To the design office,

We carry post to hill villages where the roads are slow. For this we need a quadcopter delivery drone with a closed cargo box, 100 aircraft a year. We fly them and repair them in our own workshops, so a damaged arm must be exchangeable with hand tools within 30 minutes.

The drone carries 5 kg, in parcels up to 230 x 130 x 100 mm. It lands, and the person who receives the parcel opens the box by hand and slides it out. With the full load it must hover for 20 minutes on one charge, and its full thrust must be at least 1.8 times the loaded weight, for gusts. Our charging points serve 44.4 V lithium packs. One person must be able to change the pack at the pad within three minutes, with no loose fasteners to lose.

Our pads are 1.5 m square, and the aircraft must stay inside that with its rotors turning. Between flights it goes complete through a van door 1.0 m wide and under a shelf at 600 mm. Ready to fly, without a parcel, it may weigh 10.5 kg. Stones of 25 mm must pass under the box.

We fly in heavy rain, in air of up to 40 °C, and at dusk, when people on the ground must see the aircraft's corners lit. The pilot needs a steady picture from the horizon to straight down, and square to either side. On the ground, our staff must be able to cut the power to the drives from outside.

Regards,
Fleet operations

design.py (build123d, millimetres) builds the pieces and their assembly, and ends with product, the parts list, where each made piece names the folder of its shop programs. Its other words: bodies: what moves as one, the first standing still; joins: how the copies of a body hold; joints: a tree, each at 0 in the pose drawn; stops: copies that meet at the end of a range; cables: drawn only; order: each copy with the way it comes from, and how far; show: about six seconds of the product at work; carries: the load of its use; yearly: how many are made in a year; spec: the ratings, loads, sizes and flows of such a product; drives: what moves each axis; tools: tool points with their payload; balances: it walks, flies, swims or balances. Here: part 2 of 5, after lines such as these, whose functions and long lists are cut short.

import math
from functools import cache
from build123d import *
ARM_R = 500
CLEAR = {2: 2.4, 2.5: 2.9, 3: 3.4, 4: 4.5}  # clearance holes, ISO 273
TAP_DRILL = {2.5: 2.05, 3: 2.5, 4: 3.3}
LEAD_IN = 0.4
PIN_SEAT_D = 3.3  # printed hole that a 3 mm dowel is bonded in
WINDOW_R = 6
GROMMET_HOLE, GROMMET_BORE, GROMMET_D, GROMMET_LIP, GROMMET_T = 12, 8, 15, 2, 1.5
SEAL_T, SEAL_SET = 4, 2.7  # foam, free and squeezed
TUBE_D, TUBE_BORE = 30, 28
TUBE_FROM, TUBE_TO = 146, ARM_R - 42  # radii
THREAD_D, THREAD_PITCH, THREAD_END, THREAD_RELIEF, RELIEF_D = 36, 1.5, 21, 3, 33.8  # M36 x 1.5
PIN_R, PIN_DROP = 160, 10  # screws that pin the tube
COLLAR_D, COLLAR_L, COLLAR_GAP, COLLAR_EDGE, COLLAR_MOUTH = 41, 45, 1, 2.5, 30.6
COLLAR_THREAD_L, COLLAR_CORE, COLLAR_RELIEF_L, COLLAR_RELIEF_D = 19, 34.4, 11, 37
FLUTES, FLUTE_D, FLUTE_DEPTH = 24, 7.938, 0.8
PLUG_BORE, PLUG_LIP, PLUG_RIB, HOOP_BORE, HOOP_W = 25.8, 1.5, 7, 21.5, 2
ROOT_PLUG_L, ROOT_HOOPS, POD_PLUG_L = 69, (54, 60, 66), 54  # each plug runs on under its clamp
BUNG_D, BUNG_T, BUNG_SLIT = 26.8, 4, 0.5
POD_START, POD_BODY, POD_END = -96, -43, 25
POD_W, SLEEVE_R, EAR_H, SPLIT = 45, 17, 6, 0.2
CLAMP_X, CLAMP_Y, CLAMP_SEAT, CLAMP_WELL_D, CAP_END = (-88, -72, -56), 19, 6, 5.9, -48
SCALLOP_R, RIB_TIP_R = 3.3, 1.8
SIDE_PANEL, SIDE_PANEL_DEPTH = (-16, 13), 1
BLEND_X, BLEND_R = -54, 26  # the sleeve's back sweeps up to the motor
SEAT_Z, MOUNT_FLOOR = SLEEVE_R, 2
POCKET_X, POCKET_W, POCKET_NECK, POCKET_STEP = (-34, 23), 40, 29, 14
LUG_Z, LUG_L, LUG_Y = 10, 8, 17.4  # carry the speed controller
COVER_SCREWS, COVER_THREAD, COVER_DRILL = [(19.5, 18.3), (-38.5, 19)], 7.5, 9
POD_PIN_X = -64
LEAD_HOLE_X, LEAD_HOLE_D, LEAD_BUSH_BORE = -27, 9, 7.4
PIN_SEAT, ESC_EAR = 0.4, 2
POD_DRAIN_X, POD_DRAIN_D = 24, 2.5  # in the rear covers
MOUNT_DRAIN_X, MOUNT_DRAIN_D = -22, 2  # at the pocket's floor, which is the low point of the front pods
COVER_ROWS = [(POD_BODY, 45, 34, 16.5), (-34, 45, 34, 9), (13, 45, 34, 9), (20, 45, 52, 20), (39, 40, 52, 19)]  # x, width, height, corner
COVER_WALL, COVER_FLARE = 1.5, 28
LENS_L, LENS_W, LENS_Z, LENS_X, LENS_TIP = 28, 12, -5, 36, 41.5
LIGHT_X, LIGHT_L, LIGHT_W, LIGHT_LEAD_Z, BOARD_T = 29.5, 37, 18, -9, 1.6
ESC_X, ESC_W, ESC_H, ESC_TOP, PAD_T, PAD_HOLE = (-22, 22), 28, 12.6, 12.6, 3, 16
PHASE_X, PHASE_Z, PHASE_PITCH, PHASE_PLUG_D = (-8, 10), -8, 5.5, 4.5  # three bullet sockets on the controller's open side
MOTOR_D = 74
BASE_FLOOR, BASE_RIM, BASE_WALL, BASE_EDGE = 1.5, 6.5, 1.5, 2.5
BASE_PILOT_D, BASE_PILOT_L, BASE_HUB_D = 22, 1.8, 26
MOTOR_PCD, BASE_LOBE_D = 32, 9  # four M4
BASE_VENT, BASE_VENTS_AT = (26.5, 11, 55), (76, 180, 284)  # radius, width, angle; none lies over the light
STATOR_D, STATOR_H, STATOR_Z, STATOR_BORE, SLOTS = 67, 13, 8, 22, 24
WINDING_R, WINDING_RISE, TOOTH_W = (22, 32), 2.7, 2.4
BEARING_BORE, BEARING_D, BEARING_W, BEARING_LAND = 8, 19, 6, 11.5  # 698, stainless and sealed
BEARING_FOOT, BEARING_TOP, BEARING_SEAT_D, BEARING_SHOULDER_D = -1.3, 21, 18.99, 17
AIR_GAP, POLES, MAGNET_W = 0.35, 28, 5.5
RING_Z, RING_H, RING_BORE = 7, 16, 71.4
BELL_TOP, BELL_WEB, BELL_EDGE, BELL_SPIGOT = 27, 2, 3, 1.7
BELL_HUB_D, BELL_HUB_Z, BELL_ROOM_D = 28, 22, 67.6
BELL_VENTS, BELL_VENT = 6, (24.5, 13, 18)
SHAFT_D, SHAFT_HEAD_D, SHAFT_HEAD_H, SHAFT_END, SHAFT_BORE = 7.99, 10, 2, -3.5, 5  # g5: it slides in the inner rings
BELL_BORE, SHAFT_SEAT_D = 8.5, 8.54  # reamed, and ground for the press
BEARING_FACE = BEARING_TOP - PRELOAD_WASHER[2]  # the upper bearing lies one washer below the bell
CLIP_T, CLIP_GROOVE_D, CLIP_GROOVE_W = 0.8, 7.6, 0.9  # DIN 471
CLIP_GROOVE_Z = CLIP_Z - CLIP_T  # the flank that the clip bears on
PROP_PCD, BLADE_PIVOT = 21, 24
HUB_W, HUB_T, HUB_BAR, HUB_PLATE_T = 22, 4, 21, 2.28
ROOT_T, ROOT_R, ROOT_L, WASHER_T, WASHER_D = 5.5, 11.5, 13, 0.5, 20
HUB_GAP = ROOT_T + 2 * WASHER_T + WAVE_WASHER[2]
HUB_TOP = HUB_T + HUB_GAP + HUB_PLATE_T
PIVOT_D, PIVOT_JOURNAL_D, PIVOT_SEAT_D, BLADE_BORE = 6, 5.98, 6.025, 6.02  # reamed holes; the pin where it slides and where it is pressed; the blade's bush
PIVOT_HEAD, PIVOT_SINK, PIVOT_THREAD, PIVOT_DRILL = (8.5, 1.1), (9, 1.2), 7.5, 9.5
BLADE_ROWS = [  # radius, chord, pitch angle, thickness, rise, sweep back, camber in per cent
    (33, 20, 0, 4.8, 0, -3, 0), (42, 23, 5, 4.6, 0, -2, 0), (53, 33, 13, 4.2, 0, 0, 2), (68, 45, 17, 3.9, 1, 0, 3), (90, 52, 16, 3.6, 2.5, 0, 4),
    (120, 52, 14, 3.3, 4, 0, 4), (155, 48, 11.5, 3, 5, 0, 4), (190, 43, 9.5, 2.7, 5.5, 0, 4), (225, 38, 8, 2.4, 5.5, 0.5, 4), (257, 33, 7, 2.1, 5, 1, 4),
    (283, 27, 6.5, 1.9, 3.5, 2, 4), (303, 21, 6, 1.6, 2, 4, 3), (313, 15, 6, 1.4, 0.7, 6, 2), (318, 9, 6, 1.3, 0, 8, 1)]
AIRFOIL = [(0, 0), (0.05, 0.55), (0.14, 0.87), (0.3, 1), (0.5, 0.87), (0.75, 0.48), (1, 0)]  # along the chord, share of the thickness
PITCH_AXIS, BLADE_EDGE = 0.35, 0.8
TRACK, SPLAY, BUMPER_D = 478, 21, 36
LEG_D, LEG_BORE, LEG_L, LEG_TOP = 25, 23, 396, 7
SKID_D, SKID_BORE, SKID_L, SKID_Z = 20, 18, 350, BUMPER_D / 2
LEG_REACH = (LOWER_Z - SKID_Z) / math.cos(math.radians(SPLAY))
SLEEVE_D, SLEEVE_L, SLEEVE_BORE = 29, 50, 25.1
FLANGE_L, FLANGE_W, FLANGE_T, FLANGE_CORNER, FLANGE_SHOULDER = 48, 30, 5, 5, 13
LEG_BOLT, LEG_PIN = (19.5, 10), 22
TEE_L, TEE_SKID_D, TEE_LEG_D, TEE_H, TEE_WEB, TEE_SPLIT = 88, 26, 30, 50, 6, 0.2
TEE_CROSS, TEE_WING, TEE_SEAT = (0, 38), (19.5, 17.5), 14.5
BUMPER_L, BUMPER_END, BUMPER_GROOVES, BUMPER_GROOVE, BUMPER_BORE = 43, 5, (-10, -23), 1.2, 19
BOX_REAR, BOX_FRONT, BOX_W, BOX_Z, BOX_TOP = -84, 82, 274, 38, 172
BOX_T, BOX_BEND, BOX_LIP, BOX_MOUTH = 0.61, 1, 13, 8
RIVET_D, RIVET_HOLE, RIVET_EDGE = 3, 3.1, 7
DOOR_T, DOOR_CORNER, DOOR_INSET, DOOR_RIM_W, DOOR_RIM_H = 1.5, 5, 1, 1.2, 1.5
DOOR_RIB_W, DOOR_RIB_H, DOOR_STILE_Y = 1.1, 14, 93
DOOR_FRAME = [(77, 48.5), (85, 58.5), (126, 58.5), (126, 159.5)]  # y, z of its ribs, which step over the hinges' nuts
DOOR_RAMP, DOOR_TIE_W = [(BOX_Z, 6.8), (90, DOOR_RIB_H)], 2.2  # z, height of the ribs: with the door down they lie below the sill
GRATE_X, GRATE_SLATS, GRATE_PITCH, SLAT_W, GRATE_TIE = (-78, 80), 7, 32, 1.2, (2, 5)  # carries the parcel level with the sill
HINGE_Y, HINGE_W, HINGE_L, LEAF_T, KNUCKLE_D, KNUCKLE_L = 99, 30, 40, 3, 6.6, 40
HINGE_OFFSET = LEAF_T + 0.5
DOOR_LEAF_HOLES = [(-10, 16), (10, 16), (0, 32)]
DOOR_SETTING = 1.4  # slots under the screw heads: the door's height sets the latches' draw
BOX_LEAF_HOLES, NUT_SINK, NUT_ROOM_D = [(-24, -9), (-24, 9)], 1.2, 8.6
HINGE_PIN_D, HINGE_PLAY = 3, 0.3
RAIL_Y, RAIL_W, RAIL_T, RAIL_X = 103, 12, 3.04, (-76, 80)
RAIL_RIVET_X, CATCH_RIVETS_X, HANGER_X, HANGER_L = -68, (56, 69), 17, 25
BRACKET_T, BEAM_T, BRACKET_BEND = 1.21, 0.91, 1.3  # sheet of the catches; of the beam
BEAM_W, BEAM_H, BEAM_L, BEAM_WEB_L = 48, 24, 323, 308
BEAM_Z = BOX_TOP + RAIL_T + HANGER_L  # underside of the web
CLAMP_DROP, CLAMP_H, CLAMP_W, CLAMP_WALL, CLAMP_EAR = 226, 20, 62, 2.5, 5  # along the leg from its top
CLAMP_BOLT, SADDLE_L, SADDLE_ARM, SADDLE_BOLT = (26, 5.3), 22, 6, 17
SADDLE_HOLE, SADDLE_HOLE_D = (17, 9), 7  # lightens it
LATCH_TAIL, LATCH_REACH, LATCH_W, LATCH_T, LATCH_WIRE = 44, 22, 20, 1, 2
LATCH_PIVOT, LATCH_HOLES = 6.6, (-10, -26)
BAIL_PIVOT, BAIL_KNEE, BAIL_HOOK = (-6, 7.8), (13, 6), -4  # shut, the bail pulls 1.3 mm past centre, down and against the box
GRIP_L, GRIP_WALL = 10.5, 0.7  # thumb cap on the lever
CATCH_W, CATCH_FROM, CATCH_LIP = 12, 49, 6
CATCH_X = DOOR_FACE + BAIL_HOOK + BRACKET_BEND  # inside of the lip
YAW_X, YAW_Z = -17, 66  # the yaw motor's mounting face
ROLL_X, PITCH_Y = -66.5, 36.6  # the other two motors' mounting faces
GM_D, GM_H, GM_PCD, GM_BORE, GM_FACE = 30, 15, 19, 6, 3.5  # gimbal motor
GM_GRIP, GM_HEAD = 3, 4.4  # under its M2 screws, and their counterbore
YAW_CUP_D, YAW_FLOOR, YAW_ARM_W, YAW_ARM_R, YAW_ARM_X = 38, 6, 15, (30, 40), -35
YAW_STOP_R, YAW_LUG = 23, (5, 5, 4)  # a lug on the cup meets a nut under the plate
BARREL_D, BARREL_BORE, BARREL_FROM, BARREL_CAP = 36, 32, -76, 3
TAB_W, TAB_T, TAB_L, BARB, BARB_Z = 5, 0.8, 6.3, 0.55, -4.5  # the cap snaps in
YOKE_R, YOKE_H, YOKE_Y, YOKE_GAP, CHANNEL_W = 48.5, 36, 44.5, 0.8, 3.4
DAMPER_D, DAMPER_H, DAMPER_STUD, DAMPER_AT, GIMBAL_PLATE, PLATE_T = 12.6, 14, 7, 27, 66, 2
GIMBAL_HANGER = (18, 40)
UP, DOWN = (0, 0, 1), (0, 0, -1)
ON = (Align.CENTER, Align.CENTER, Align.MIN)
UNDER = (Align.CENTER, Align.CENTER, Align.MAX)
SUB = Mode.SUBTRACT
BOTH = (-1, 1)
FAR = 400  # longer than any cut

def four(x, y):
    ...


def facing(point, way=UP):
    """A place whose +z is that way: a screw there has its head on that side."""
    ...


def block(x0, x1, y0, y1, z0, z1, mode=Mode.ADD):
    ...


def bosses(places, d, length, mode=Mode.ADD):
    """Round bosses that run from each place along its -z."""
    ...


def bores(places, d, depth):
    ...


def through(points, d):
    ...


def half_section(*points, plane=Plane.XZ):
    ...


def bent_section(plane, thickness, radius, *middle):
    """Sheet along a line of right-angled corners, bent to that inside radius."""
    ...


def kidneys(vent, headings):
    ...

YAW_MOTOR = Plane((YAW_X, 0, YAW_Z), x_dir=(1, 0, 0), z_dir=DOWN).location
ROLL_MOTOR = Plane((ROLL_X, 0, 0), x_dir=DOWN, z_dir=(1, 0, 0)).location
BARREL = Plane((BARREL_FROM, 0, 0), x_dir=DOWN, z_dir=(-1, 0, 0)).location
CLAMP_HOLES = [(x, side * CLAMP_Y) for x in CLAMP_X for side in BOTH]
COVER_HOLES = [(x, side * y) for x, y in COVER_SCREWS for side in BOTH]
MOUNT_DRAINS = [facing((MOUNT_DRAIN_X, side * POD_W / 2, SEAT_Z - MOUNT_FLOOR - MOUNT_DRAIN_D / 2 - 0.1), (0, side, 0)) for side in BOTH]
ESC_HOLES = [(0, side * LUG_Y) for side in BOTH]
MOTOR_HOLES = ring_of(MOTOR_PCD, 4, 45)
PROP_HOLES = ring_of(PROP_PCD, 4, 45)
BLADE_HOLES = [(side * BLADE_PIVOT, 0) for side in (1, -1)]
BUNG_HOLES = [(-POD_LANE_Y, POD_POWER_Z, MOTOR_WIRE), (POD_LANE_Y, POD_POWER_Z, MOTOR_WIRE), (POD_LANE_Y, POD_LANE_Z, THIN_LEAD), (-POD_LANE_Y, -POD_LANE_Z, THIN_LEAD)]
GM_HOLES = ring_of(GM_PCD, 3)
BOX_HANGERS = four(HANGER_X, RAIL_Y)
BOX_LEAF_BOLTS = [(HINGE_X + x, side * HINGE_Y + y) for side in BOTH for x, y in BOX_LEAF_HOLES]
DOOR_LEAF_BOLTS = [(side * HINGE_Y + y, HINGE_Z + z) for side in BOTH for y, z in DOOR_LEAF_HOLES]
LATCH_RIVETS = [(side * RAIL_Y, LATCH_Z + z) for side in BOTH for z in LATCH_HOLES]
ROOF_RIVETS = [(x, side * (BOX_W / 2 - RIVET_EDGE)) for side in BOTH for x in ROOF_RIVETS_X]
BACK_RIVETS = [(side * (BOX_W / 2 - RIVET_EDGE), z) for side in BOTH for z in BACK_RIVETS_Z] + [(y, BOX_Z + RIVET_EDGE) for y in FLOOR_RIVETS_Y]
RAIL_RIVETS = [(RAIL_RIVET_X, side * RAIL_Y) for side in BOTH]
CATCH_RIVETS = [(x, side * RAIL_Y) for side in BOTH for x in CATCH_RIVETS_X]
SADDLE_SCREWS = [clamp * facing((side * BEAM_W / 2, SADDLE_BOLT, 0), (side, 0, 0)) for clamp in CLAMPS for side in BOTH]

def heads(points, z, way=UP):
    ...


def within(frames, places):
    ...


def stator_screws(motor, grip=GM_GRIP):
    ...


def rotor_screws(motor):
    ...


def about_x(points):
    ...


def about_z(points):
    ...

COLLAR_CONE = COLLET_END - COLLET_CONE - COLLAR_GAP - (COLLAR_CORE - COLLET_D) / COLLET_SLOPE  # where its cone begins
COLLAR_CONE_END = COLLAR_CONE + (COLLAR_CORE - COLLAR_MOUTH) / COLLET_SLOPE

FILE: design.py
@cache
def make_arm_collar():
    """Its cone closes the socket's collet on the tube."""
    relief = COLLAR_THREAD_L + COLLAR_RELIEF_L
    with BuildPart() as collar:
        revolve(about_x([
            (0, COLLAR_D - 2), (1, COLLAR_D), (COLLAR_L - COLLAR_EDGE, COLLAR_D), (COLLAR_L, COLLAR_D - 2 * COLLAR_EDGE), (COLLAR_L, COLLAR_MOUTH),
            (COLLAR_CONE_END, COLLAR_MOUTH), (COLLAR_CONE, COLLAR_CORE), (relief, COLLAR_CORE), (relief, COLLAR_RELIEF_D),
            (COLLAR_THREAD_L, COLLAR_RELIEF_D), (COLLAR_THREAD_L, THREAD_D), (0, THREAD_D)]), Axis.X)
        with BuildSketch(Plane.YZ):
            with PolarLocations(COLLAR_D / 2 + FLUTE_D / 2 - FLUTE_DEPTH, FLUTES):
                Circle(FLUTE_D / 2)
        extrude(amount=COLLAR_L, mode=SUB)
    return collar.part


@cache
def make_arm_tube():
    with BuildPart() as tube:
        revolve(about_x([(0, TUBE_BORE), (0, TUBE_D), (TUBE_TO - TUBE_FROM, TUBE_D), (TUBE_TO - TUBE_FROM, TUBE_BORE)]), Axis.X)
        bores([facing((PIN_R - TUBE_FROM, TUBE_D, -PIN_DROP), (0, 1, 0))], 4.1, FAR)
        through([(ARM_R + POD_PIN_X - TUBE_FROM, 0)], 3.1)
    return tube.part


def hooped_plug(length, hoops):
    """A thin liner that keeps a clamp from crushing the tube, with a hoop wherever the clamp bears"""
    d = TUBE_BORE - 0.15
    with BuildPart() as plug:
        revolve(about_x([(-PLUG_LIP, PLUG_BORE + 1), (-PLUG_LIP, TUBE_D - 1), (0, TUBE_D - 1), (0, d), (length - 1, d), (length, d - 0.6), (length, PLUG_BORE), (0, PLUG_BORE)]), Axis.X)
        for x in hoops:
            revolve(about_x([(x + side * HOOP_W / 2, across) for side, across in ((-1, HOOP_BORE), (-1, d - 1), (1, d - 1), (1, HOOP_BORE))]), Axis.X)
    return plug.part


@cache
def make_root_plug():
    with BuildPart() as plug:
        add(hooped_plug(ROOT_PLUG_L, ROOT_HOOPS))
        bores([facing((PIN_R - TUBE_FROM, TUBE_D, -PIN_DROP), (0, 1, 0))], 4.2, FAR)
    return plug.part


@cache
def make_tube_plug():
    """At the pod; a rib takes the pin screw."""
    pin = TUBE_TO - ARM_R - POD_PIN_X
    with BuildPart() as plug:
        add(hooped_plug(POD_PLUG_L, [TUBE_TO - ARM_R - x for x in CLAMP_X]))
        block(pin - 4, pin + 4, -3.5, 3.5, PLUG_RIB, PLUG_BORE / 2 + 0.5)
        bores([facing((pin, 0, TUBE_D))], 2.3, TUBE_D)
    return plug.part


@cache
def make_bung():
    """Grips the leads, which go in by its slits, and keeps the water of the pod out of tube and hull"""
    with BuildPart() as bung:
        Cylinder(BUNG_D / 2, BUNG_T, align=ON)
        for x, y, d in BUNG_HOLES:
            through([(x, y)], d)
            with Locations(Pos(x, y) * Rot(0, 0, math.degrees(math.atan2(y, x)))):
                Box(BUNG_D, BUNG_SLIT, FAR, align=(Align.MIN, Align.CENTER, Align.CENTER), mode=SUB)
    return bung.part


# ================================================================ pod
def side_panels():
    with BuildSketch() as panels:
        with Locations(*[(sum(SIDE_PANEL) / 2, side * (POD_W / 2 + SCALLOP_R - SIDE_PANEL_DEPTH)) for side in BOTH]):
            SlotOverall(SIDE_PANEL[1] - SIDE_PANEL[0], 2 * SCALLOP_R)
    return panels.sketch


def pod_plan():
    """Both halves of the pod from above: ribs round the clamp screws, and a sunk panel in each flank."""
    rib = POD_W / 2 - CLAMP_Y
    starts, ends = [POD_START - 10] + [x + rib for x in CLAMP_X], [x - rib for x in CLAMP_X] + [POD_BODY]
    with BuildSketch() as plan:
        with Locations((POD_START, 0)):
            Rectangle(POD_END - POD_START, POD_W, align=(Align.MIN, Align.CENTER))
        for start, end in zip(starts, ends):
            with Locations(*[((start + end) / 2, side * (SLEEVE_R + SPLIT + 10)) for side in BOTH]):
                RectangleRounded(end - start, 20, SCALLOP_R, mode=SUB)
        fillet([v for v in plan.vertices() if abs(v.Y) > POD_W / 2 - 0.01 and v.X < POD_BODY - 1], RIB_TIP_R)
        add(side_panels(), mode=SUB)
    return plan.sketch


EAR_ANGLE = math.atan2(EAR_H, POD_W / 2) + math.acos(SLEEVE_R / math.hypot(EAR_H, POD_W / 2))  # where the flank leaves the sleeve's round back


def over_sleeve(x):
    """Across the pod at x: all that lies over the sleeve's back and flanks."""
    y, z = SLEEVE_R * math.cos(EAR_ANGLE), SLEEVE_R * math.sin(EAR_ANGLE)
    wide, top = POD_W / 2 + 2, SLEEVE_R + BLEND_R - 1
    low = EAR_H - 2 / math.tan(EAR_ANGLE)
    with BuildSketch(Plane.YZ.offset(x)) as section:
        with BuildLine():
            ThreePointArc((y, z), (0, SLEEVE_R), (-y, z))
            Polyline((-y, z), (-wide, low), (-wide, top), (wide, top), (wide, low), (y, z))
        make_face()
    return section.sketch


def mount_pocket(lugs):
    with BuildSketch() as pocket:
        with Locations((POCKET_X[0], 0)):
            Rectangle(POCKET_STEP - POCKET_X[0], POCKET_W, align=(Align.MIN, Align.CENTER))
            Rectangle(POCKET_X[1] - POCKET_X[0], POCKET_NECK, align=(Align.MIN, Align.CENTER))
        if lugs:
            with Locations((0, POCKET_W / 2), (0, -POCKET_W / 2)):
                Rectangle(LUG_L, POCKET_W - POCKET_NECK, mode=SUB)
        fillet([v for v in pocket.vertices() if abs(v.Y) > POCKET_W / 2 - 0.1 or v.X > POCKET_STEP + 1], SCALLOP_R)
    return pocket.sketch


@cache
def make_motor_mount():
    """The aluminium half of the pod: tube clamp, motor seat and heat sink of the speed controller."""
    with BuildPart() as mount:
        extrude(Plane.XY.offset(SPLIT) * pod_plan(), amount=SEAT_Z + 8)
        extrude(over_sleeve(BLEND_X), amount=FAR, dir=(-1, 0, 0), mode=SUB)
        revolve(over_sleeve(BLEND_X), Axis((BLEND_X, 0, SLEEVE_R + BLEND_R), (0, -1, 0)), 90, mode=SUB)
        bores([facing((0, 0, SEAT_Z), DOWN)], MOTOR_D + 0.6, 20)
        bores([facing((POD_START, 0, 0), (-1, 0, 0))], TUBE_D, POCKET_X[0] + 1 - POD_START)
        extrude(mount_pocket(False), amount=LUG_Z, mode=SUB)
        extrude(mount_pocket(True), amount=SEAT_Z - MOUNT_FLOOR, mode=SUB)
        through([(0, 0)], BASE_PILOT_D + 0.1)
        through([(LEAD_HOLE_X, 0)], LEAD_HOLE_D)
        through(MOTOR_HOLES, CLEAR[4])
        through(CLAMP_HOLES, 3)
        through(ESC_HOLES, 2.5)
        bores(heads(COVER_HOLES, 0, DOWN), TAP_DRILL[3], COVER_DRILL)
        bores(heads(COVER_HOLES, 0, DOWN), 3, COVER_THREAD)
        bores(MOUNT_DRAINS, MOUNT_DRAIN_D, POD_W - POCKET_W)
    return mount.part


def cap_plan():
    with BuildSketch() as plan:
        add(pod_plan())
        with Locations((CAP_END, 0)):
            Rectangle(FAR, FAR, align=(Align.MIN, Align.CENTER), mode=SUB)
    return plan.sketch


@cache
def make_pod_cap():
    """The other half of the tube clamp, in aluminium so that its screws stay tight. Drawn the same way up as the mount."""
    with BuildPart() as cap:
        extrude(Plane.XY.offset(SPLIT) * cap_plan(), amount=SLEEVE_R)
        extrude(over_sleeve(0), amount=FAR, dir=(-1, 0, 0), mode=SUB)
        bores([facing((POD_START, 0, 0), (-1, 0, 0))], TUBE_D, FAR)
        through(CLAMP_HOLES, CLEAR[3])
        through([(POD_PIN_X, 0)], 3.1)
        bores(heads(CLAMP_HOLES, CLAMP_SEAT, DOWN) + heads([(POD_PIN_X, 0)], SLEEVE_R - PIN_SEAT, DOWN), CLAMP_WELL_D, SLEEVE_R)
    return cap.part


def cover_loft(rows, wall=0):
    with BuildPart() as body:
        for x, width, height, corner in rows:
            with BuildSketch(Plane.YZ.offset(x)):
                RectangleRounded(width - 2 * wall, height - 2 * wall, corner - wall)
        loft(ruled=True)
    return body.part


def lens_slot(x, less=0):
    with BuildSketch(Plane.YZ.offset(x)) as slot:
        with Locations((0, LENS_Z)):
            SlotOverall(LENS_L - less, LENS_W - less, rotation=90)
    return slot.sketch


@cache
def make_front_pod_cover():
    """Lid of the speed controller and housing of the light. It closes on the mount and carries no load; on the front pods it lies on top, and has no hole."""
    face, top = POD_END + SPLIT, SEAT_Z - SPLIT
    with BuildPart(mode=Mode.PRIVATE) as sleeve:
        extrude(Plane.XY.offset(SPLIT) * pod_plan(), amount=-SLEEVE_R - 1)
        extrude(mirror(over_sleeve(POD_START), Plane.XY, mode=Mode.PRIVATE), amount=FAR, dir=(1, 0, 0), mode=SUB)
        block(CAP_END + SPLIT, POD_BODY + 2, -FAR, FAR, -FAR, FAR, Mode.INTERSECT)
    with BuildPart() as cover:
        add(cover_loft(COVER_ROWS))
        add(sleeve.part)
        block(-FAR, face, -FAR, FAR, SPLIT, FAR, SUB)
        with BuildSketch(Plane.YZ.offset(face)):  # the end flares out to the motor
            with BuildLine():
                foot = COVER_ROWS[-1][1] / 2 - 1
                TangentArc((foot, -2), (COVER_FLARE, top), tangent=(0, 1))
                TangentArc((-foot, -2), (-COVER_FLARE, top), tangent=(0, 1))
                Line((foot, -2), (-foot, -2))
                Line((COVER_FLARE, top), (-COVER_FLARE, top))
            make_face()
        extrude(amount=COVER_ROWS[-1][0] - face, dir=(1, 0, 0))
        with BuildSketch(Plane.XY.offset(top)):
            Circle(MOTOR_D / 2 + 0.5)
            Rectangle(FAR, MOTOR_D, align=(Align.MAX, Align.CENTER))
        extrude(amount=-FAR, mode=Mode.INTERSECT)
        extrude(side_panels(), amount=LUG_Z, both=True, mode=SUB)
        bores([facing((POD_START, 0, 0), (-1, 0, 0))], TUBE_D + 0.4, POCKET_X[0] + 5 - POD_START)
        add(cover_loft([(x, POCKET_W + 2 * COVER_WALL, *rest) for x, _, *rest in COVER_ROWS[1:3]], COVER_WALL), mode=SUB)
        add(cover_loft([(12, POCKET_NECK, 30, 8), (20, POCKET_NECK, 47, 13), (LIGHT_X - 2, POCKET_NECK, 47, 13)]) & Solid.make_box(FAR, FAR, FAR, Plane((0, -FAR / 2, SPLIT - FAR))), mode=SUB)
        block(POD_END - 2, LENS_X - 2, 2 - LIGHT_W / 2, LIGHT_W / 2 - 2, top - LIGHT_L + 1, SEAT_Z, SUB)
        for side in BOTH:
            block(face + 1.5, LIGHT_X + 2, side * (LIGHT_W / 2 + 1.5), side * (LIGHT_W / 2 + 9), -14, SEAT_Z, SUB)
        block(LIGHT_X - 0.1, LIGHT_X + BOARD_T + 0.1, -LIGHT_W / 2 - 0.15, LIGHT_W / 2 + 0.15, top - LIGHT_L, SEAT_Z, SUB)  # grooves for the light board
        extrude(lens_slot(LENS_X), amount=10, mode=SUB)
        extrude(lens_slot(LENS_X - 3, 2.4), amount=10, mode=SUB)
        through(COVER_HOLES, CLEAR[3])
        bores(heads(COVER_HOLES, -CLAMP_SEAT), CLAMP_WELL_D, 30)
    return cover.part


@cache
def make_pod_cover():
    """On the rear pods it lies below, and is drained."""
    with BuildPart() as cover:
        add(make_front_pod_cover())
        bores(heads([(POD_DRAIN_X, 0)], 0), POD_DRAIN_D, FAR)
    return cover.part


@cache
def make_lens():
    with BuildPart() as lens:
        extrude(lens_slot(LENS_X, 0.2), amount=LENS_TIP - LENS_X)
        fillet(lens.faces().sort_by(Axis.X)[-1].edges(), 3)
        extrude(lens_slot(LENS_X, 2.6), amount=-1.5)
    return lens.part


@cache
def make_light_board():
    with BuildPart() as board:
        Box(LIGHT_L, LIGHT_W, BOARD_T, align=ON)
    return board.part


@cache
def make_thermal_pad():
    """Gap filler between speed controller and mount; it also shuts the lower bearing off from the pocket"""
    with BuildPart() as pad:
        with BuildSketch():
            with Locations((2, 0)):
                RectangleRounded(38, ESC_W - 1, 4)
            with Locations(*MOTOR_HOLES):
                Circle(4.3, mode=SUB)
            Circle(PAD_HOLE / 2, mode=SUB)
        extrude(amount=-PAD_T)
    return pad.part


@cache
def make_speed_controller():
    with BuildPart() as esc:
        with BuildSketch(Plane.XY.offset(ESC_TOP)):
            with Locations((sum(ESC_X) / 2, 0)):
                RectangleRounded(ESC_X[1] - ESC_X[0], ESC_W, 3.5)
        extrude(amount=-ESC_H)
        with BuildSketch(Plane.XY.offset(LUG_Z)):
            SlotCenterToCenter(2 * LUG_Y, 4.8, rotation=90)
        extrude(amount=-ESC_EAR)
        through(ESC_HOLES, 2.7)
        block(*PHASE_X, -1.5 * PHASE_PITCH - 0.5, 1.5 * PHASE_PITCH + 0.5, PHASE_Z - PHASE_PITCH / 2 - 0.5, ESC_TOP - ESC_H)
        bores([facing((PHASE_X[0], k * PHASE_PITCH, PHASE_Z), (-1, 0, 0)) for k in (-1, 0, 1)], PHASE_PLUG_D, 1)
    return esc.part


def base_recess():
    with BuildSketch() as recess:
        Circle(MOTOR_D / 2 - BASE_WALL)
        Circle(BASE_HUB_D / 2, mode=SUB)
        with Locations(*MOTOR_HOLES):
            Circle(BASE_LOBE_D / 2, mode=SUB)
        fillet([v for v in recess.vertices() if abs(math.hypot(v.X, v.Y) - BASE_HUB_D / 2) < 0.01 and abs(v.Y) > 1], SCALLOP_R)
    return recess.sketch


@cache
def make_motor_base():
    seat, shoulder = BEARING_FACE - BEARING_W, BEARING_FOOT + BEARING_W
    with BuildPart() as base:
        revolve(about_z([
            (-BASE_PILOT_L, BEARING_D + 0.6), (-BASE_PILOT_L, BASE_PILOT_D - 0.6), (0.3 - BASE_PILOT_L, BASE_PILOT_D), (0, BASE_PILOT_D), (0, MOTOR_D),
            (BASE_RIM, MOTOR_D), (BASE_RIM, BASE_HUB_D), (STATOR_Z, BASE_HUB_D), (STATOR_Z, STATOR_BORE - 0.04), (BEARING_TOP - LEAD_IN, STATOR_BORE - 0.04),
            (BEARING_TOP, STATOR_BORE - 0.04 - 2 * LEAD_IN), (BEARING_TOP, BEARING_D + 0.6), (BEARING_TOP - 0.3, BEARING_SEAT_D), (seat, BEARING_SEAT_D), (seat, BEARING_SHOULDER_D),
            (shoulder, BEARING_SHOULDER_D), (shoulder, BEARING_SEAT_D), (0.3 - BASE_PILOT_L, BEARING_SEAT_D)]), Axis.Z)
        fillet(base.edges().filter_by(GeomType.CIRCLE).group_by(SortBy.RADIUS)[-1].sort_by(Axis.Z)[0], BASE_EDGE)
        extrude(Plane.XY.offset(BASE_FLOOR) * base_recess(), amount=BASE_RIM, mode=SUB)
        extrude(kidneys(BASE_VENT, BASE_VENTS_AT), amount=BASE_RIM, mode=SUB)
        through(MOTOR_HOLES, 4)
    return base.part


@cache
def make_stator_core():
    with BuildPart() as core:
        with BuildSketch(Plane.XY.offset(STATOR_Z)):
            Circle(STATOR_D / 2)
            Circle(WINDING_R[1], mode=SUB)
            with PolarLocations(STATOR_D / 2, SLOTS, 180 / SLOTS):
                Rectangle(6, 1.6, mode=SUB)
            with PolarLocations(sum(WINDING_R) / 2, SLOTS):
                Rectangle(WINDING_R[1] - WINDING_R[0] + 1, TOOTH_W)
            Circle(WINDING_R[0])
            Circle(WINDING_R[0] - 2, mode=SUB)
            with PolarLocations(0, 3, angular_range=180):  # six spokes
                Rectangle(2 * WINDING_R[0] - 2, 2.5)
            Circle(STATOR_BORE / 2 + 1.5)
            Circle(STATOR_BORE / 2, mode=SUB)
        extrude(amount=STATOR_H)
    return core.part


@cache
def make_stator_winding():
    r0, r1 = WINDING_R
    with BuildPart(mode=Mode.PRIVATE) as coil:
        with BuildSketch(Plane.YZ.offset(r0 + 0.1)):
            RectangleRounded(5.4, STATOR_H + 2 * WINDING_RISE, 2.4)
            Rectangle(TOOTH_W, STATOR_H, mode=SUB)
        extrude(amount=r1 - r0 - 0.4)
    with BuildPart() as winding:
        with Locations((0, 0, STATOR_Z + STATOR_H / 2)), PolarLocations(0, SLOTS):
            add(coil.part)
        z = STATOR_Z - WINDING_RISE + 0.5
        revolve(half_section((r0 + 1, z), (r0 + 4, z), (r0 + 4, z + 1.5), (r0 + 1, z + 1.5)), Axis.Z)  # the links between the coils
    return winding.part


@cache
def make_magnet_ring():
    with BuildPart() as ring:
        revolve(about_z([(RING_Z, RING_BORE), (RING_Z, MOTOR_D), (RING_Z + RING_H, MOTOR_D), (RING_Z + RING_H, RING_BORE)]), Axis.Z)
        with BuildSketch(Plane.XY.offset(STATOR_Z)):
            with PolarLocations(STATOR_D / 2 + AIR_GAP, POLES):
                Rectangle(RING_BORE / 2 - STATOR_D / 2, MAGNET_W, align=(Align.MIN, Align.CENTER))
        extrude(amount=STATOR_H)
    return ring.part


@cache
def make_motor_bell():
    joint = RING_Z + RING_H
    with BuildPart() as bell:
        revolve(about_z([
            (BEARING_TOP, BELL_BORE), (BEARING_TOP, BEARING_LAND), (BELL_HUB_Z, BEARING_LAND), (BELL_HUB_Z, BELL_HUB_D), (BELL_TOP - BELL_WEB, BELL_HUB_D),
            (BELL_TOP - BELL_WEB, BELL_ROOM_D), (joint - BELL_SPIGOT, BELL_ROOM_D), (joint - BELL_SPIGOT, RING_BORE - 0.64), (joint - BELL_SPIGOT + 0.3, RING_BORE - 0.04),
            (joint, RING_BORE - 0.04), (joint, MOTOR_D), (BELL_TOP - BELL_EDGE, MOTOR_D), (BELL_TOP, MOTOR_D - 2 * BELL_EDGE), (BELL_TOP, BELL_BORE + 0.6),
            (BELL_TOP - 0.3, BELL_BORE)]), Axis.Z)
        extrude(kidneys(BELL_VENT, range(0, 360, 360 // BELL_VENTS)), amount=BELL_TOP, mode=SUB)
        through(PROP_HOLES, 3)
    return bell.part

@cache
def make_motor_shaft():
    head, groove = BELL_TOP + SHAFT_HEAD_H, CLIP_GROOVE_Z + CLIP_GROOVE_W
    with BuildPart() as shaft:
        revolve(about_z([
            (SHAFT_END, SHAFT_BORE), (SHAFT_END, SHAFT_D - 0.4), (SHAFT_END + 0.2, SHAFT_D), (CLIP_GROOVE_Z, SHAFT_D), (CLIP_GROOVE_Z, CLIP_GROOVE_D), (groove, CLIP_GROOVE_D), (groove, SHAFT_D),
            (BEARING_TOP + 0.2, SHAFT_D), (BELL_HUB_Z, SHAFT_SEAT_D), (BELL_TOP, SHAFT_SEAT_D),
            (BELL_TOP, SHAFT_HEAD_D - 0.04), (head - LEAD_IN, SHAFT_HEAD_D - 0.04), (head, SHAFT_HEAD_D - 0.04 - 2 * LEAD_IN), (head, SHAFT_BORE)]), Axis.Z)
    return shaft.part


@cache
def make_bearing_ring(bore, d, width, outer=False):
    with BuildPart() as ring:
        revolve(about_z([(0, bore), (0, d), (width, d), (width, bore)]), Axis.Z)
        chamfer(ring.edges().filter_by(GeomType.CIRCLE).group_by(SortBy.RADIUS)[-1 if outer else 0], 0.3 if outer else 0.15)
        land = bore if outer else d
        race_d = 1.04 * land
        race = [(width / 3, land), (width / 3, race_d), (2 * width / 3, race_d), (2 * width / 3, land)]
        revolve(about_z(race), Axis.Z, mode=SUB if outer else Mode.ADD)
    return ring.part


@cache
def make_circlip():
    r = CLIP_GROOVE_D / 2
    with BuildPart() as clip:
        with BuildSketch():
            with Locations((0, 0.3)):
                Circle(r + 1.2)
            with Locations((0, -r - 1.2)):
                RectangleRounded(6.6, 3.4, 1)
            Circle(r, mode=SUB)
            Rectangle(1.8, 2 * r + 6, align=(Align.CENTER, Align.MAX), mode=SUB)
            with Locations((-2.1, -r - 1.6), (2.1, -r - 1.6)):
                Circle(0.6, mode=SUB)
        extrude(amount=-CLIP_T)
    return clip.part


# ================================================================ propeller
def hub_outline():
    with BuildSketch() as outline:
        SlotCenterToCenter(2 * BLADE_PIVOT, HUB_W)
    return outline.sketch


@cache
def make_prop_hub():
    with BuildPart() as hub:
        extrude(hub_outline(), amount=HUB_T)
        with BuildSketch():
            Rectangle(HUB_BAR, HUB_W)
        extrude(amount=HUB_T + HUB_GAP)
        through([(0, 0)], SHAFT_HEAD_D)
        through(PROP_HOLES, CLEAR[3] - 0.2)
        through(BLADE_HOLES, PIVOT_D)
        bores(heads(BLADE_HOLES, 0, DOWN), *PIVOT_SINK)
    return hub.part


def hub_plate_blank():
    with BuildPart() as blank:
        extrude(hub_outline(), amount=HUB_PLATE_T)
        through(PROP_HOLES, CLEAR[3] - 0.2)
    return blank.part


@cache
def make_hub_plate():
    with BuildPart() as plate:
        add(hub_plate_blank())
        through(BLADE_HOLES, PIVOT_D)
    return plate.part


PIVOT_PROFILE = [  # z from the hub's underside, diameter
    (HUB_TOP, PIVOT_JOURNAL_D - 0.6), (HUB_TOP - 0.3, PIVOT_JOURNAL_D), (HUB_T, PIVOT_JOURNAL_D), (HUB_T - 0.3, PIVOT_SEAT_D), (PIVOT_SINK[1], PIVOT_SEAT_D),
    (PIVOT_SINK[1], PIVOT_HEAD[0]), (PIVOT_SINK[1] - PIVOT_HEAD[1], PIVOT_HEAD[0])]


@cache
def make_blade_pin():
    """The blade swings on its ground shank, which stands in both hub and plate. The blade screw seats on its end, and only keeps the plate down"""
    with BuildPart() as pin:
        revolve(about_z([(HUB_TOP, 0), *PIVOT_PROFILE, (PIVOT_PROFILE[-1][0], 0)]), Axis.Z)
        bores([facing((0, 0, HUB_TOP))], TAP_DRILL[4], PIVOT_DRILL)
        bores([facing((0, 0, HUB_TOP))], 4, PIVOT_THREAD)
    return pin.part


def blade_line(row, face, along=AIRFOIL):
    """Points across the blade at one row, leading edge first: face 1 is its back, -1 its underside, 0 the camber line."""
    radius, chord, pitch, thick, rise, sweep_back, camber = row
    section = [Vector(0, (PITCH_AXIS - u) * chord, camber / 25 * chord * u * (1 - u) + face * (BLADE_EDGE + share * (thick - BLADE_EDGE)) / 2) for u, share in along]
    return [p.rotate(Axis.X, pitch) + Vector(radius - BLADE_PIVOT, -sweep_back, rise) for p in section]


@cache
def make_blade_anticlockwise():
    """A carbon blade as sold, with a bronze bush bonded in its root."""
    with BuildPart() as blade:
        sections = []
        for row in BLADE_ROWS:
            back, under = blade_line(row, 1), blade_line(row, -1)
            with BuildLine(mode=Mode.PRIVATE) as airfoil:
                Spline(back)
                Line(back[-1], under[-1])
                Spline(under[::-1])
                Line(under[0], back[0])
            sections.append(Face(airfoil.wire()))
        loft(sections)
        with BuildSketch():
            Circle(ROOT_R)
            Rectangle(ROOT_L, 2 * ROOT_R, align=(Align.MIN, Align.CENTER))
        extrude(amount=ROOT_T / 2, both=True)
        through([(0, 0)], BLADE_BORE)
    return blade.part


@cache
def make_blade_clockwise():
    with BuildPart() as blade:
        add(mirror(make_blade_anticlockwise(), Plane.XZ, mode=Mode.PRIVATE))
    return blade.part


# ================================================================ landing gear: z up the leg, y toward the aircraft's middle
FLANGE_FACE = Plane(Rot(SPLAY, 0, 0))  # the face that lies under the lower plate
LEG_PIN_HOLE = facing((SLEEVE_D / 2, 0, -LEG_PIN), (1, 0, 0))


@cache
def make_leg_socket():
    with BuildPart() as socket:
        with BuildSketch(Plane.XY.offset(-FLANGE_SHOULDER)):
            RectangleRounded(FLANGE_L, FLANGE_W, FLANGE_CORNER)
        extrude(amount=30)
        split(bisect_by=FLANGE_FACE, keep=Keep.BOTTOM)
        with Locations(*[FLANGE_FACE.location * Pos(side * (SLEEVE_D / 2 + 10.2), 0, -FLANGE_T) for side in BOTH]):
            Box(20, FAR, 30, align=UNDER, mode=SUB)  # leaves two flat ears
        revolve(about_z([(-SLEEVE_L, 0), (-SLEEVE_L, SLEEVE_D - 1), (0.5 - SLEEVE_L, SLEEVE_D), (-FLANGE_SHOULDER, SLEEVE_D), (-FLANGE_SHOULDER, 0)]), Axis.Z)
        revolve(about_z([(-SLEEVE_L, 0), (-SLEEVE_L, SLEEVE_BORE + 1), (0.5 - SLEEVE_L, SLEEVE_BORE), (-LEG_TOP, SLEEVE_BORE), (-LEG_TOP, LEG_BORE - 1), (20, LEG_BORE - 1), (20, 0)]), Axis.Z, mode=SUB)
        bores(within([FLANGE_FACE.location], heads(four(*LEG_BOLT), 1)), CLEAR[4], FLANGE_T + 2)
        bores([LEG_PIN_HOLE * Pos(0, 0, 1)], 4.2, FAR)
    return socket.part


@cache
def make_leg_tube():
    with BuildPart() as tube:
        revolve(about_z([(-LEG_TOP, LEG_BORE), (-LEG_TOP, LEG_D), (-LEG_TOP - LEG_L, LEG_D), (-LEG_TOP - LEG_L, LEG_BORE)]), Axis.Z)
        bores([LEG_PIN_HOLE], 4.1, FAR)
        bores([facing((0, LEG_D, TEE_CROSS[1] - LEG_REACH), (0, 1, 0))], 3.1, FAR)
    return tube.part


@cache
def make_skid_tube():
    with BuildPart() as tube:
        revolve(about_x([(-SKID_L / 2, SKID_BORE), (-SKID_L / 2, SKID_D), (SKID_L / 2, SKID_D), (SKID_L / 2, SKID_BORE)]), Axis.X)
        bores([facing((0, SKID_D, 0), (0, 1, 0))], 3.1, FAR)
    return tube.part


TEE_CROSS_BOLTS = [facing((0, -TEE_SEAT, z), (0, -1, 0)) for z in TEE_CROSS]
TEE_WING_BOLTS = [facing((side * TEE_WING[0], -TEE_WEB, TEE_WING[1]), (0, -1, 0)) for side in BOTH]


@cache
def make_tee_half():
    with BuildPart() as tee:
        half = [(TEE_L / 2, TEE_SKID_D - 2), (TEE_L / 2 - 2, TEE_SKID_D), (26, TEE_SKID_D + 1), (14, TEE_LEG_D + 0.6)]
        revolve(about_x([(TEE_L / 2, 0), *half, *[(-x, d) for x, d in half[::-1]], (-TEE_L / 2, 0)]), Axis.X)
        revolve(about_z([(0, 0), (0, TEE_LEG_D), (TEE_H - 2, TEE_LEG_D - 0.4), (TEE_H, TEE_LEG_D - 2), (TEE_H, 0)]), Axis.Z)
        with BuildSketch(Plane.XZ):
            Polygon((34, 8), (22, 22), (12, 38), (-12, 38), (-22, 22), (-34, 8), align=None)
        extrude(amount=TEE_WEB)
        block(-FAR, FAR, -TEE_SPLIT, FAR, -FAR, FAR, SUB)
        bores([facing((TEE_L, 0, 0), (1, 0, 0))], SKID_D, FAR)
        bores([facing((0, 0, LEG_REACH - LEG_TOP - LEG_L), DOWN)], LEG_D, FAR)
        bores([bolt * Pos(0, 0, 10) for bolt in TEE_CROSS_BOLTS + TEE_WING_BOLTS], CLEAR[3], FAR)
        bores([bolt * Pos(0, 0, 10) for bolt in TEE_CROSS_BOLTS + TEE_WING_BOLTS], NUT_ROOM_D, 10)
    return tee.part


@cache
def make_bumper():
    """z outward from the skid's end."""
    mouth = BUMPER_END - BUMPER_L
    with BuildPart() as bumper:
        with BuildSketch(Plane.XZ) as section:
            Polygon((0, 0), (0, BUMPER_END), (BUMPER_D / 2, BUMPER_END), (BUMPER_D / 2, mouth + 9), (SKID_D / 2 + 4, mouth), (SKID_D / 2 + 0.5, mouth), (BUMPER_BORE / 2, mouth + 2), (BUMPER_BORE / 2, 0), align=None)
            fillet(section.vertices().group_by(Axis.X)[-1], 9)
            with Locations(*[(BUMPER_D / 2, z) for z in BUMPER_GROOVES]):
                Circle(BUMPER_GROOVE, mode=SUB)
        revolve(axis=Axis.Z)
    return bumper.part


# ================================================================ beam and parcel box
CLAMP_BOLTS = [facing((x, -CLAMP_EAR, z), (0, -1, 0)) for x, z in four(*CLAMP_BOLT)]
SADDLE_HOLES = [(side * SADDLE_HOLE[0], SADDLE_HOLE[1]) for side in BOTH]


def clamp_outline(saddle):
    """A clamp half across the leg, on the +y side of it."""
    inner, body = LEG_D / 2 + CLAMP_WALL, BEAM_W - 2 * BEAM_T - 0.1
    with BuildSketch() as outline:
        Rectangle(CLAMP_W, 2 * CLAMP_EAR)
        if saddle:
            Rectangle(body, 2 * SADDLE_L)
            fillet([v for v in outline.vertices() if abs(v.Y - CLAMP_EAR) < 0.01 and abs(v.X) < CLAMP_W / 2 - 1], SCALLOP_R)
            with Locations((0, inner)):
                RectangleRounded(body - 2 * SADDLE_ARM, 30, SCALLOP_R, align=(Align.CENTER, Align.MIN), mode=SUB)
        else:
            Circle(inner)
            fillet([v for v in outline.vertices() if abs(v.Y - CLAMP_EAR) < 0.01 and abs(v.X) < inner], SCALLOP_R)
        Circle(LEG_D / 2, mode=SUB)
        with Locations((0, SPLIT)):
            Rectangle(FAR, FAR, align=(Align.CENTER, Align.MAX), mode=SUB)
    return outline.sketch


@cache
def make_beam_saddle():
    with BuildPart() as saddle:
        extrude(clamp_outline(True), amount=CLAMP_H / 2, both=True)
        through(SADDLE_HOLES, SADDLE_HOLE_D)
        bores(CLAMP_BOLTS, 3, FAR)
        bores([facing((side * BEAM_W / 2, SADDLE_BOLT, 0), (side, 0, 0)) for side in BOTH], 4, SADDLE_ARM + 6)
    return saddle.part


@cache
def make_clamp_cap():
    with BuildPart() as cap:
        extrude(clamp_outline(False), amount=CLAMP_H / 2, both=True)
        bores(CLAMP_BOLTS, CLEAR[3], 2 * CLAMP_EAR + 1)
    return cap.part


@cache
def make_box_beam():
    """A channel, open downward; z = 0 is the underside of its web."""
    t, x, foot = BEAM_T, (BEAM_W - BEAM_T) / 2, BEAM_T - BEAM_H
    with BuildPart() as beam:
        extrude(bent_section(Plane.XZ, t, BRACKET_BEND, (-x, foot), (-x, t / 2), (x, t / 2), (x, foot)), amount=BEAM_L / 2, both=True)
        for side in BOTH:  # the saddles stand up through the web's ends
            block(-FAR, FAR, side * BEAM_WEB_L / 2, side * FAR, -BRACKET_BEND - 2, FAR, SUB)
        through(BOX_HANGERS, CLEAR[3])
        bores([Pos(0, 0, -BEAM_Z) * screw for screw in SADDLE_SCREWS], CLEAR[4], 2 * t)
    return beam.part


def lip(corner, out, up, height, start, end, t=BOX_T, r=BOX_BEND):
    """A flange bent up from a sheet's edge. corner: where the two outside faces meet; it runs from start to end along out x up."""
    plane = Plane(corner, x_dir=out, z_dir=Vector(out).cross(Vector(up))).offset(start)
    return extrude(bent_section(plane, t, r, (-t - r - 1, t / 2), (-t / 2, t / 2), (-t / 2, height)), amount=end - start, dir=plane.z_dir, mode=Mode.PRIVATE)


BOX_EDGE = BOX_T + BOX_BEND  # from an outside face to where its bend ends


@cache
def make_box_body():
    """Floor and both sides, with lips for the door's seal, the back and the roof."""
    t, rear, top, flat = BOX_T, BOX_REAR + BOX_T, BOX_TOP - BOX_T, BOX_W / 2 - BOX_EDGE
    left = [((BOX_W - t) / 2, BOX_Z + t / 2), ((BOX_W - t) / 2, top - t / 2), (BOX_W / 2 - BOX_LIP, top - t / 2)]
    with BuildPart() as body:
        extrude(bent_section(Plane.YZ.offset(rear + BOX_EDGE), t, BOX_BEND, *[(-y, z) for y, z in left[::-1]], *left), amount=BOX_FRONT - rear - 2 * BOX_EDGE, dir=(1, 0, 0))
        for x, way, height in ((BOX_FRONT, 1, BOX_MOUTH), (rear, -1, BOX_LIP)):
            add(lip((x, 0, BOX_Z), (way, 0, 0), UP, height, 1 - flat, flat - 1))
            low, high = BOX_Z + height + 0.5, top - BOX_EDGE - 1
            for side in BOTH:
                add(lip((x, side * BOX_W / 2, (low + high) / 2), (way, 0, 0), (0, -side, 0), height, (low - high) / 2, (high - low) / 2))
        bores(heads(ROOF_RIVETS, BOX_TOP), RIVET_HOLE, 5)
        bores([facing((BOX_REAR, y, z), (-1, 0, 0)) for y, z in BACK_RIVETS], RIVET_HOLE, 5)
        through(BOX_LEAF_BOLTS, CLEAR[3])
    return body.part


@cache
def make_box_roof():
    """Roof and back in one piece."""
    t, flat = BOX_T, BOX_W / 2 - BOX_MOUTH - 0.5
    with BuildPart() as roof:
        extrude(bent_section(Plane.XZ, t, BOX_BEND, (BOX_REAR + t / 2, BOX_Z + 1), (BOX_REAR + t / 2, BOX_TOP - t / 2), (BOX_FRONT - BOX_EDGE, BOX_TOP - t / 2)), amount=BOX_W / 2 - 1, both=True)
        add(lip((BOX_FRONT, 0, BOX_TOP), (1, 0, 0), DOWN, BOX_MOUTH, -flat, flat))
        through(ROOF_RIVETS + RAIL_RIVETS + CATCH_RIVETS, RIVET_HOLE)
        through(BOX_HANGERS, CLEAR[3])
        bores([facing((BOX_REAR, y, z), (-1, 0, 0)) for y, z in BACK_RIVETS], RIVET_HOLE, 5)
    return roof.part


@cache
def make_floor_grate():
    """The parcel slides on its slats, over the bolts' heads and the sill"""
    length = GRATE_X[1] - GRATE_X[0]
    with BuildPart() as grate:
        with Locations((sum(GRATE_X) / 2, 0, 0)):
            with GridLocations(0, GRATE_PITCH, 1, GRATE_SLATS):
                Box(length, SLAT_W, BOX_MOUTH - BOX_T + 0.2, align=ON)
            with GridLocations(length / 3, 0, 3, 1):
                Box(GRATE_TIE[0], (GRATE_SLATS - 1) * GRATE_PITCH, GRATE_TIE[1], align=ON)
    return grate.part


@cache
def make_box_rail():
    with BuildPart() as rail:
        with BuildSketch():
            with Locations((sum(RAIL_X) / 2, 0)):
                RectangleRounded(RAIL_X[1] - RAIL_X[0], RAIL_W, 3)
        extrude(amount=RAIL_T)
        through([(x, 0) for x in (RAIL_RIVET_X, *CATCH_RIVETS_X)], RIVET_HOLE)
        through([(side * HANGER_X, 0) for side in BOTH], CLEAR[3])
    return rail.part


@cache
def make_catch():
    t = BRACKET_T
    with BuildPart() as catch:
        extrude(bent_section(Plane.XZ, t, BRACKET_BEND, (CATCH_FROM, t / 2), (CATCH_X + t / 2, t / 2), (CATCH_X + t / 2, CATCH_LIP)), amount=CATCH_W / 2, both=True)
        through([(x, 0) for x in CATCH_RIVETS_X], RIVET_HOLE)
    return catch.part


DOOR_MIDDLE = (BOX_Z + BOX_TOP) / 2


def door_outline(inset):
    with BuildSketch() as outline:
        RectangleRounded(BOX_W - 2 * inset, BOX_TOP - BOX_Z - 2 * inset, DOOR_CORNER + DOOR_INSET - inset)
    return outline.sketch


@cache
def make_door():
    """Lies flat: x across the box, y up from the door's middle. A frame of ribs on its back keeps it flat on the seal."""
    right = [(y, z - DOOR_MIDDLE) for y, z in DOOR_FRAME]
    with BuildSketch() as frame:
        Polygon(*right, *[(-y, z) for y, z in right[::-1]], align=None)
    with BuildSketch() as bays:
        offset(frame.sketch, -DOOR_RIB_W / 2, kind=Kind.INTERSECTION)
        with GridLocations(2 * DOOR_STILE_Y, 0, 2, 1):
            Rectangle(DOOR_RIB_W, FAR, mode=SUB)
    with BuildSketch() as ribs:
        offset(frame.sketch, DOOR_RIB_W / 2, kind=Kind.INTERSECTION)
        add(bays.sketch, mode=SUB)
        with Locations((0, right[1][1])):  # a second rib low down, where the ramp has made the first shallow
            Rectangle(2 * right[1][0] + DOOR_RIB_W, DOOR_TIE_W)
    with BuildPart() as door:
        extrude(Plane.XY.offset(-DOOR_RIM_H) * door_outline(DOOR_INSET), amount=DOOR_RIM_H + DOOR_T)
        extrude(door_outline(DOOR_INSET + DOOR_RIM_W), amount=-DOOR_RIM_H, mode=SUB)
        extrude(ribs.sketch, amount=DOOR_RIB_H, dir=DOWN)
        ramp = [(z - DOOR_MIDDLE, -height) for z, height in DOOR_RAMP]
        extrude(half_section(*ramp, (ramp[0][0], -DOOR_RIB_H), plane=Plane.YZ), amount=FAR, both=True, mode=SUB)
        through([(y, z - DOOR_MIDDLE) for y, z in DOOR_LEAF_BOLTS + LATCH_RIVETS], CLEAR[3])
    return door.part


@cache
def make_door_seal():
    with BuildPart() as seal:
        with BuildSketch():
            add(door_outline(DOOR_INSET + DOOR_RIM_W + 0.2))
            RectangleRounded(BOX_W - 2 * BOX_MOUTH + 1, BOX_TOP - BOX_Z - 2 * BOX_MOUTH + 1, 2, mode=SUB)
        extrude(amount=-SEAL_T)
    return seal.part


@cache
def make_door_leaf():
    """About the hinge pin, which lies along y."""
    face = LEAF_T - HINGE_OFFSET
    with BuildPart() as leaf:
        with BuildSketch(Plane.YZ.offset(face)):
            with Locations((0, HINGE_L - HINGE_W / 2)):
                Circle(HINGE_W / 2)
                Rectangle(HINGE_W, HINGE_L - HINGE_W / 2 - KNUCKLE_D / 2 - 0.6, align=(Align.CENTER, Align.MAX))
            Rectangle(KNUCKLE_L / 2, HINGE_L / 2, align=(Align.CENTER, Align.MIN))
            with Locations(*DOOR_LEAF_HOLES):
                SlotCenterToCenter(DOOR_SETTING, CLEAR[3], rotation=90, mode=SUB)
        extrude(amount=-LEAF_T)
        Cylinder(KNUCKLE_D / 2, KNUCKLE_L / 2, rotation=(90, 0, 0))
        Cylinder((HINGE_PIN_D + HINGE_PLAY) / 2, FAR, rotation=(90, 0, 0), mode=SUB)
    return leaf.part


@cache
def make_box_leaf():
    with BuildPart() as leaf:
        with BuildSketch(Plane.XY.offset(HINGE_OFFSET)):
            with Locations((HINGE_W / 2 - HINGE_L, 0)):
                Circle(HINGE_W / 2)
            Polygon((0, KNUCKLE_L / 2), (-8, KNUCKLE_L / 2), (HINGE_W / 2 - HINGE_L, HINGE_W / 2), (HINGE_W / 2 - HINGE_L, -HINGE_W / 2), (-8, -KNUCKLE_L / 2), (0, -KNUCKLE_L / 2), align=None)
        extrude(amount=LEAF_T, dir=DOWN)
        Cylinder(KNUCKLE_D / 2, KNUCKLE_L, rotation=(90, 0, 0))
        Box(KNUCKLE_D + 1.6, KNUCKLE_L / 2 + 0.5, FAR, mode=SUB)
        Cylinder(PIN_SEAT_D / 2, FAR, rotation=(90, 0, 0), mode=SUB)
        through(BOX_LEAF_HOLES, CLEAR[3])
        bores(heads(BOX_LEAF_HOLES, HINGE_OFFSET - LEAF_T + NUT_SINK), NUT_ROOM_D, LEAF_T)
    return leaf.part


LEVER_W = LATCH_W - 2 * LATCH_WIRE - 2


@cache
def make_latch_base():
    wide, ear = LEVER_W - 2 * LATCH_T - 0.3, 3.5
    with BuildPart() as base:
        block(LATCH_HOLES[1] - 5, ear, -wide / 2, wide / 2, 0, LATCH_T)
        with BuildSketch(Plane.XZ):
            with Locations((0, LATCH_PIVOT)):
                Circle(ear)
                Rectangle(2 * ear, LATCH_PIVOT, align=(Align.CENTER, Align.MAX))
        extrude(amount=wide / 2, both=True)
        block(-2 * ear, 2 * ear, LATCH_T - wide / 2, wide / 2 - LATCH_T, LATCH_T, FAR, SUB)
        with Locations((0, 0, LATCH_PIVOT)):
            Cylinder(1.25, LEVER_W + 1.4, rotation=(90, 0, 0))
        through([(x, 0) for x in LATCH_HOLES], RIVET_HOLE)
    return base.part


@cache
def make_latch_lever():
    top, pad = LATCH_PIVOT + 4.8, 12 - LATCH_TAIL
    with BuildPart() as lever:
        with BuildSketch(Plane.XZ):
            with Locations((0, LATCH_PIVOT)):
                Circle(4.8)
            Polygon((0, top), (-10, top), (pad, 5.5), (-LATCH_TAIL, 5.5), (-LATCH_TAIL, 3), (pad - 1, 3), (pad + 2, 0), (pad + 8, 0), (-8, 3), (0, 1.9), align=None)
        extrude(amount=LEVER_W / 2, both=True)
        extrude(half_section((0, top - LATCH_T), (-10, top - LATCH_T), (pad, 5.5 - LATCH_T), (pad, 0), (0, 0)), amount=LEVER_W / 2 - LATCH_T, both=True, mode=SUB)
        block(-1, FAR, LATCH_T - LEVER_W / 2, LEVER_W / 2 - LATCH_T, 0, FAR, SUB)
        fillet(lever.edges().filter_by(Axis.Z).group_by(Axis.X)[0], 4)
        bores([facing((0, LATCH_W, LATCH_PIVOT), (0, 1, 0))], 2.6, FAR)
        bores([facing((BAIL_PIVOT[0], LATCH_W, BAIL_PIVOT[1]), (0, 1, 0))], LATCH_WIRE + 0.1, FAR)
    return lever.part


@cache
def make_latch_grip():
    with BuildPart() as grip:
        block(-LATCH_TAIL - GRIP_WALL, GRIP_L - LATCH_TAIL, -LEVER_W / 2 - GRIP_WALL, LEVER_W / 2 + GRIP_WALL, 3 - GRIP_WALL, 5.5 + GRIP_WALL)
        fillet(grip.edges().filter_by(Axis.Z).group_by(Axis.X)[0], 4 + GRIP_WALL)
        add(make_latch_lever(), mode=SUB)
    return grip.part


@cache
def make_latch_bail():
    (x0, z), x1, y, tip = BAIL_PIVOT, LATCH_REACH - LATCH_WIRE / 2, (LATCH_W - LATCH_WIRE) / 2, LEVER_W / 2 - LATCH_T
    with BuildPart() as bail:
        with BuildLine():
            half = [(x0, tip, z), (x0, y, z), (BAIL_KNEE[0], y, BAIL_KNEE[1]), (x1, y, BAIL_HOOK)]
            FilletPolyline(*[(x, -y, z) for x, y, z in half], *half[::-1], radius=1.6)
        with BuildSketch(Plane((x0, -tip, z), z_dir=(0, -1, 0))):
            Circle(LATCH_WIRE / 2)
        sweep()
    return bail.part


# ================================================================ gimbal
@cache
def make_gimbal_top_plate():
    with BuildPart() as plate:
        with BuildSketch() as plan:
            RectangleRounded(GIMBAL_PLATE, GIMBAL_PLATE, WINDOW_R)
            RectangleRounded(2 * GIMBAL_HANGER[0] + 10, 2 * GIMBAL_HANGER[1] + 10, 5)
            fillet([v for v in plan.vertices() if abs(abs(v.Y) - GIMBAL_PLATE / 2) < 0.01 and abs(v.X) < GIMBAL_HANGER[0] + 6], 2)
            Circle(GROMMET_HOLE / 2, mode=SUB)
        extrude(amount=-PLATE_T)
        through(four(DAMPER_AT, DAMPER_AT) + four(*GIMBAL_HANGER), CLEAR[3])
    return plate.part


@cache
def make_gimbal_plate():
    with BuildPart() as plate:
        with BuildSketch():
            RectangleRounded(GIMBAL_PLATE, GIMBAL_PLATE, WINDOW_R)
            Circle(5, mode=SUB)
        extrude(amount=PLATE_T)
        through(four(DAMPER_AT, DAMPER_AT), CLEAR[3])
        through(GM_HOLES, CLEAR[2])
        through([(YAW_STOP_R, 0)], CLEAR[3])
    return plate.part


def motor_screw_holes(screws):
    bores(screws, CLEAR[2], GM_GRIP + 0.5)
    bores([screw * Pos(0, 0, 8) for screw in screws], GM_HEAD, 8)


def two_sectors(profile, width):
    with BuildPart(mode=Mode.PRIVATE) as sectors:
        revolve(about_z(profile), Axis.Z)
        Box(width, FAR, FAR, mode=Mode.INTERSECT)
    return sectors.part


@cache
def make_yaw_arm():
    """From the yaw motor's cup round to the roll motor's barrel, hollow for the cable."""
    face = YAW_Z - GM_H
    low, floor = face - YAW_FLOOR, ROLL_X - GM_GRIP - BARREL_FROM
    centre = (YAW_ARM_X, low - YAW_ARM_R[0])

    def bend(r0, r1, reach, foot):
        with BuildSketch(Plane.XZ) as side:
            with Locations(centre):
                Circle(r1)
                Circle(r0, mode=SUB)
                Rectangle(FAR, FAR, align=(Align.MAX, Align.MIN), mode=Mode.INTERSECT)
                with Locations((0, r0)):
                    Rectangle(reach, r1 - r0, align=Align.MIN)
                with Locations((-r1, 0)):
                    Rectangle(r1 - r0, foot, align=(Align.MIN, Align.MAX))
        return side.sketch

    with BuildPart() as arm:
        extrude(bend(*YAW_ARM_R, 8, 6), amount=YAW_ARM_W / 2, both=True)
        fillet(arm.edges().filter_by(GeomType.CIRCLE), 2)
        revolve(Pos(YAW_X, 0, 0) * about_z([(low, 0), (low, YAW_CUP_D - 4), (low + 2, YAW_CUP_D), (YAW_Z - 1, YAW_CUP_D), (YAW_Z - 1, 0)]), Axis((YAW_X, 0, 0), UP))
        with Locations((YAW_X - YAW_CUP_D / 2 - YAW_LUG[0] / 2 + 0.5, 0, YAW_Z - 1)):
            Box(*YAW_LUG, align=UNDER)
        bosses([BARREL], BARREL_D, ROLL_X + GM_H - 0.8 - BARREL_FROM)
        bores([facing((YAW_X, 0, face), DOWN)], YAW_CUP_D - 4, GM_H)
        bores([facing((ROLL_X, 0, 0), (-1, 0, 0))], BARREL_BORE, GM_H)
        bores([BARREL], BARREL_BORE, floor)
        bores([BARREL], 11, 20)
        add(BARREL * two_sectors([(BARB_Z, BARREL_BORE - 1), (BARB_Z, BARREL_BORE + 1.8), (-floor, BARREL_BORE + 1.8), (-floor, BARREL_BORE - 1)], TAB_W + 1), mode=SUB)
        extrude(bend(YAW_ARM_R[0] + 1.2, YAW_ARM_R[1] - 1.5, YAW_X - YAW_ARM_X + 3, 2), amount=CHANNEL_W / 2 + 0.5, both=True, mode=SUB)
        motor_screw_holes(rotor_screws(YAW_MOTOR))
        bores(stator_screws(ROLL_MOTOR), CLEAR[2], GM_GRIP + 0.5)
    return arm.part
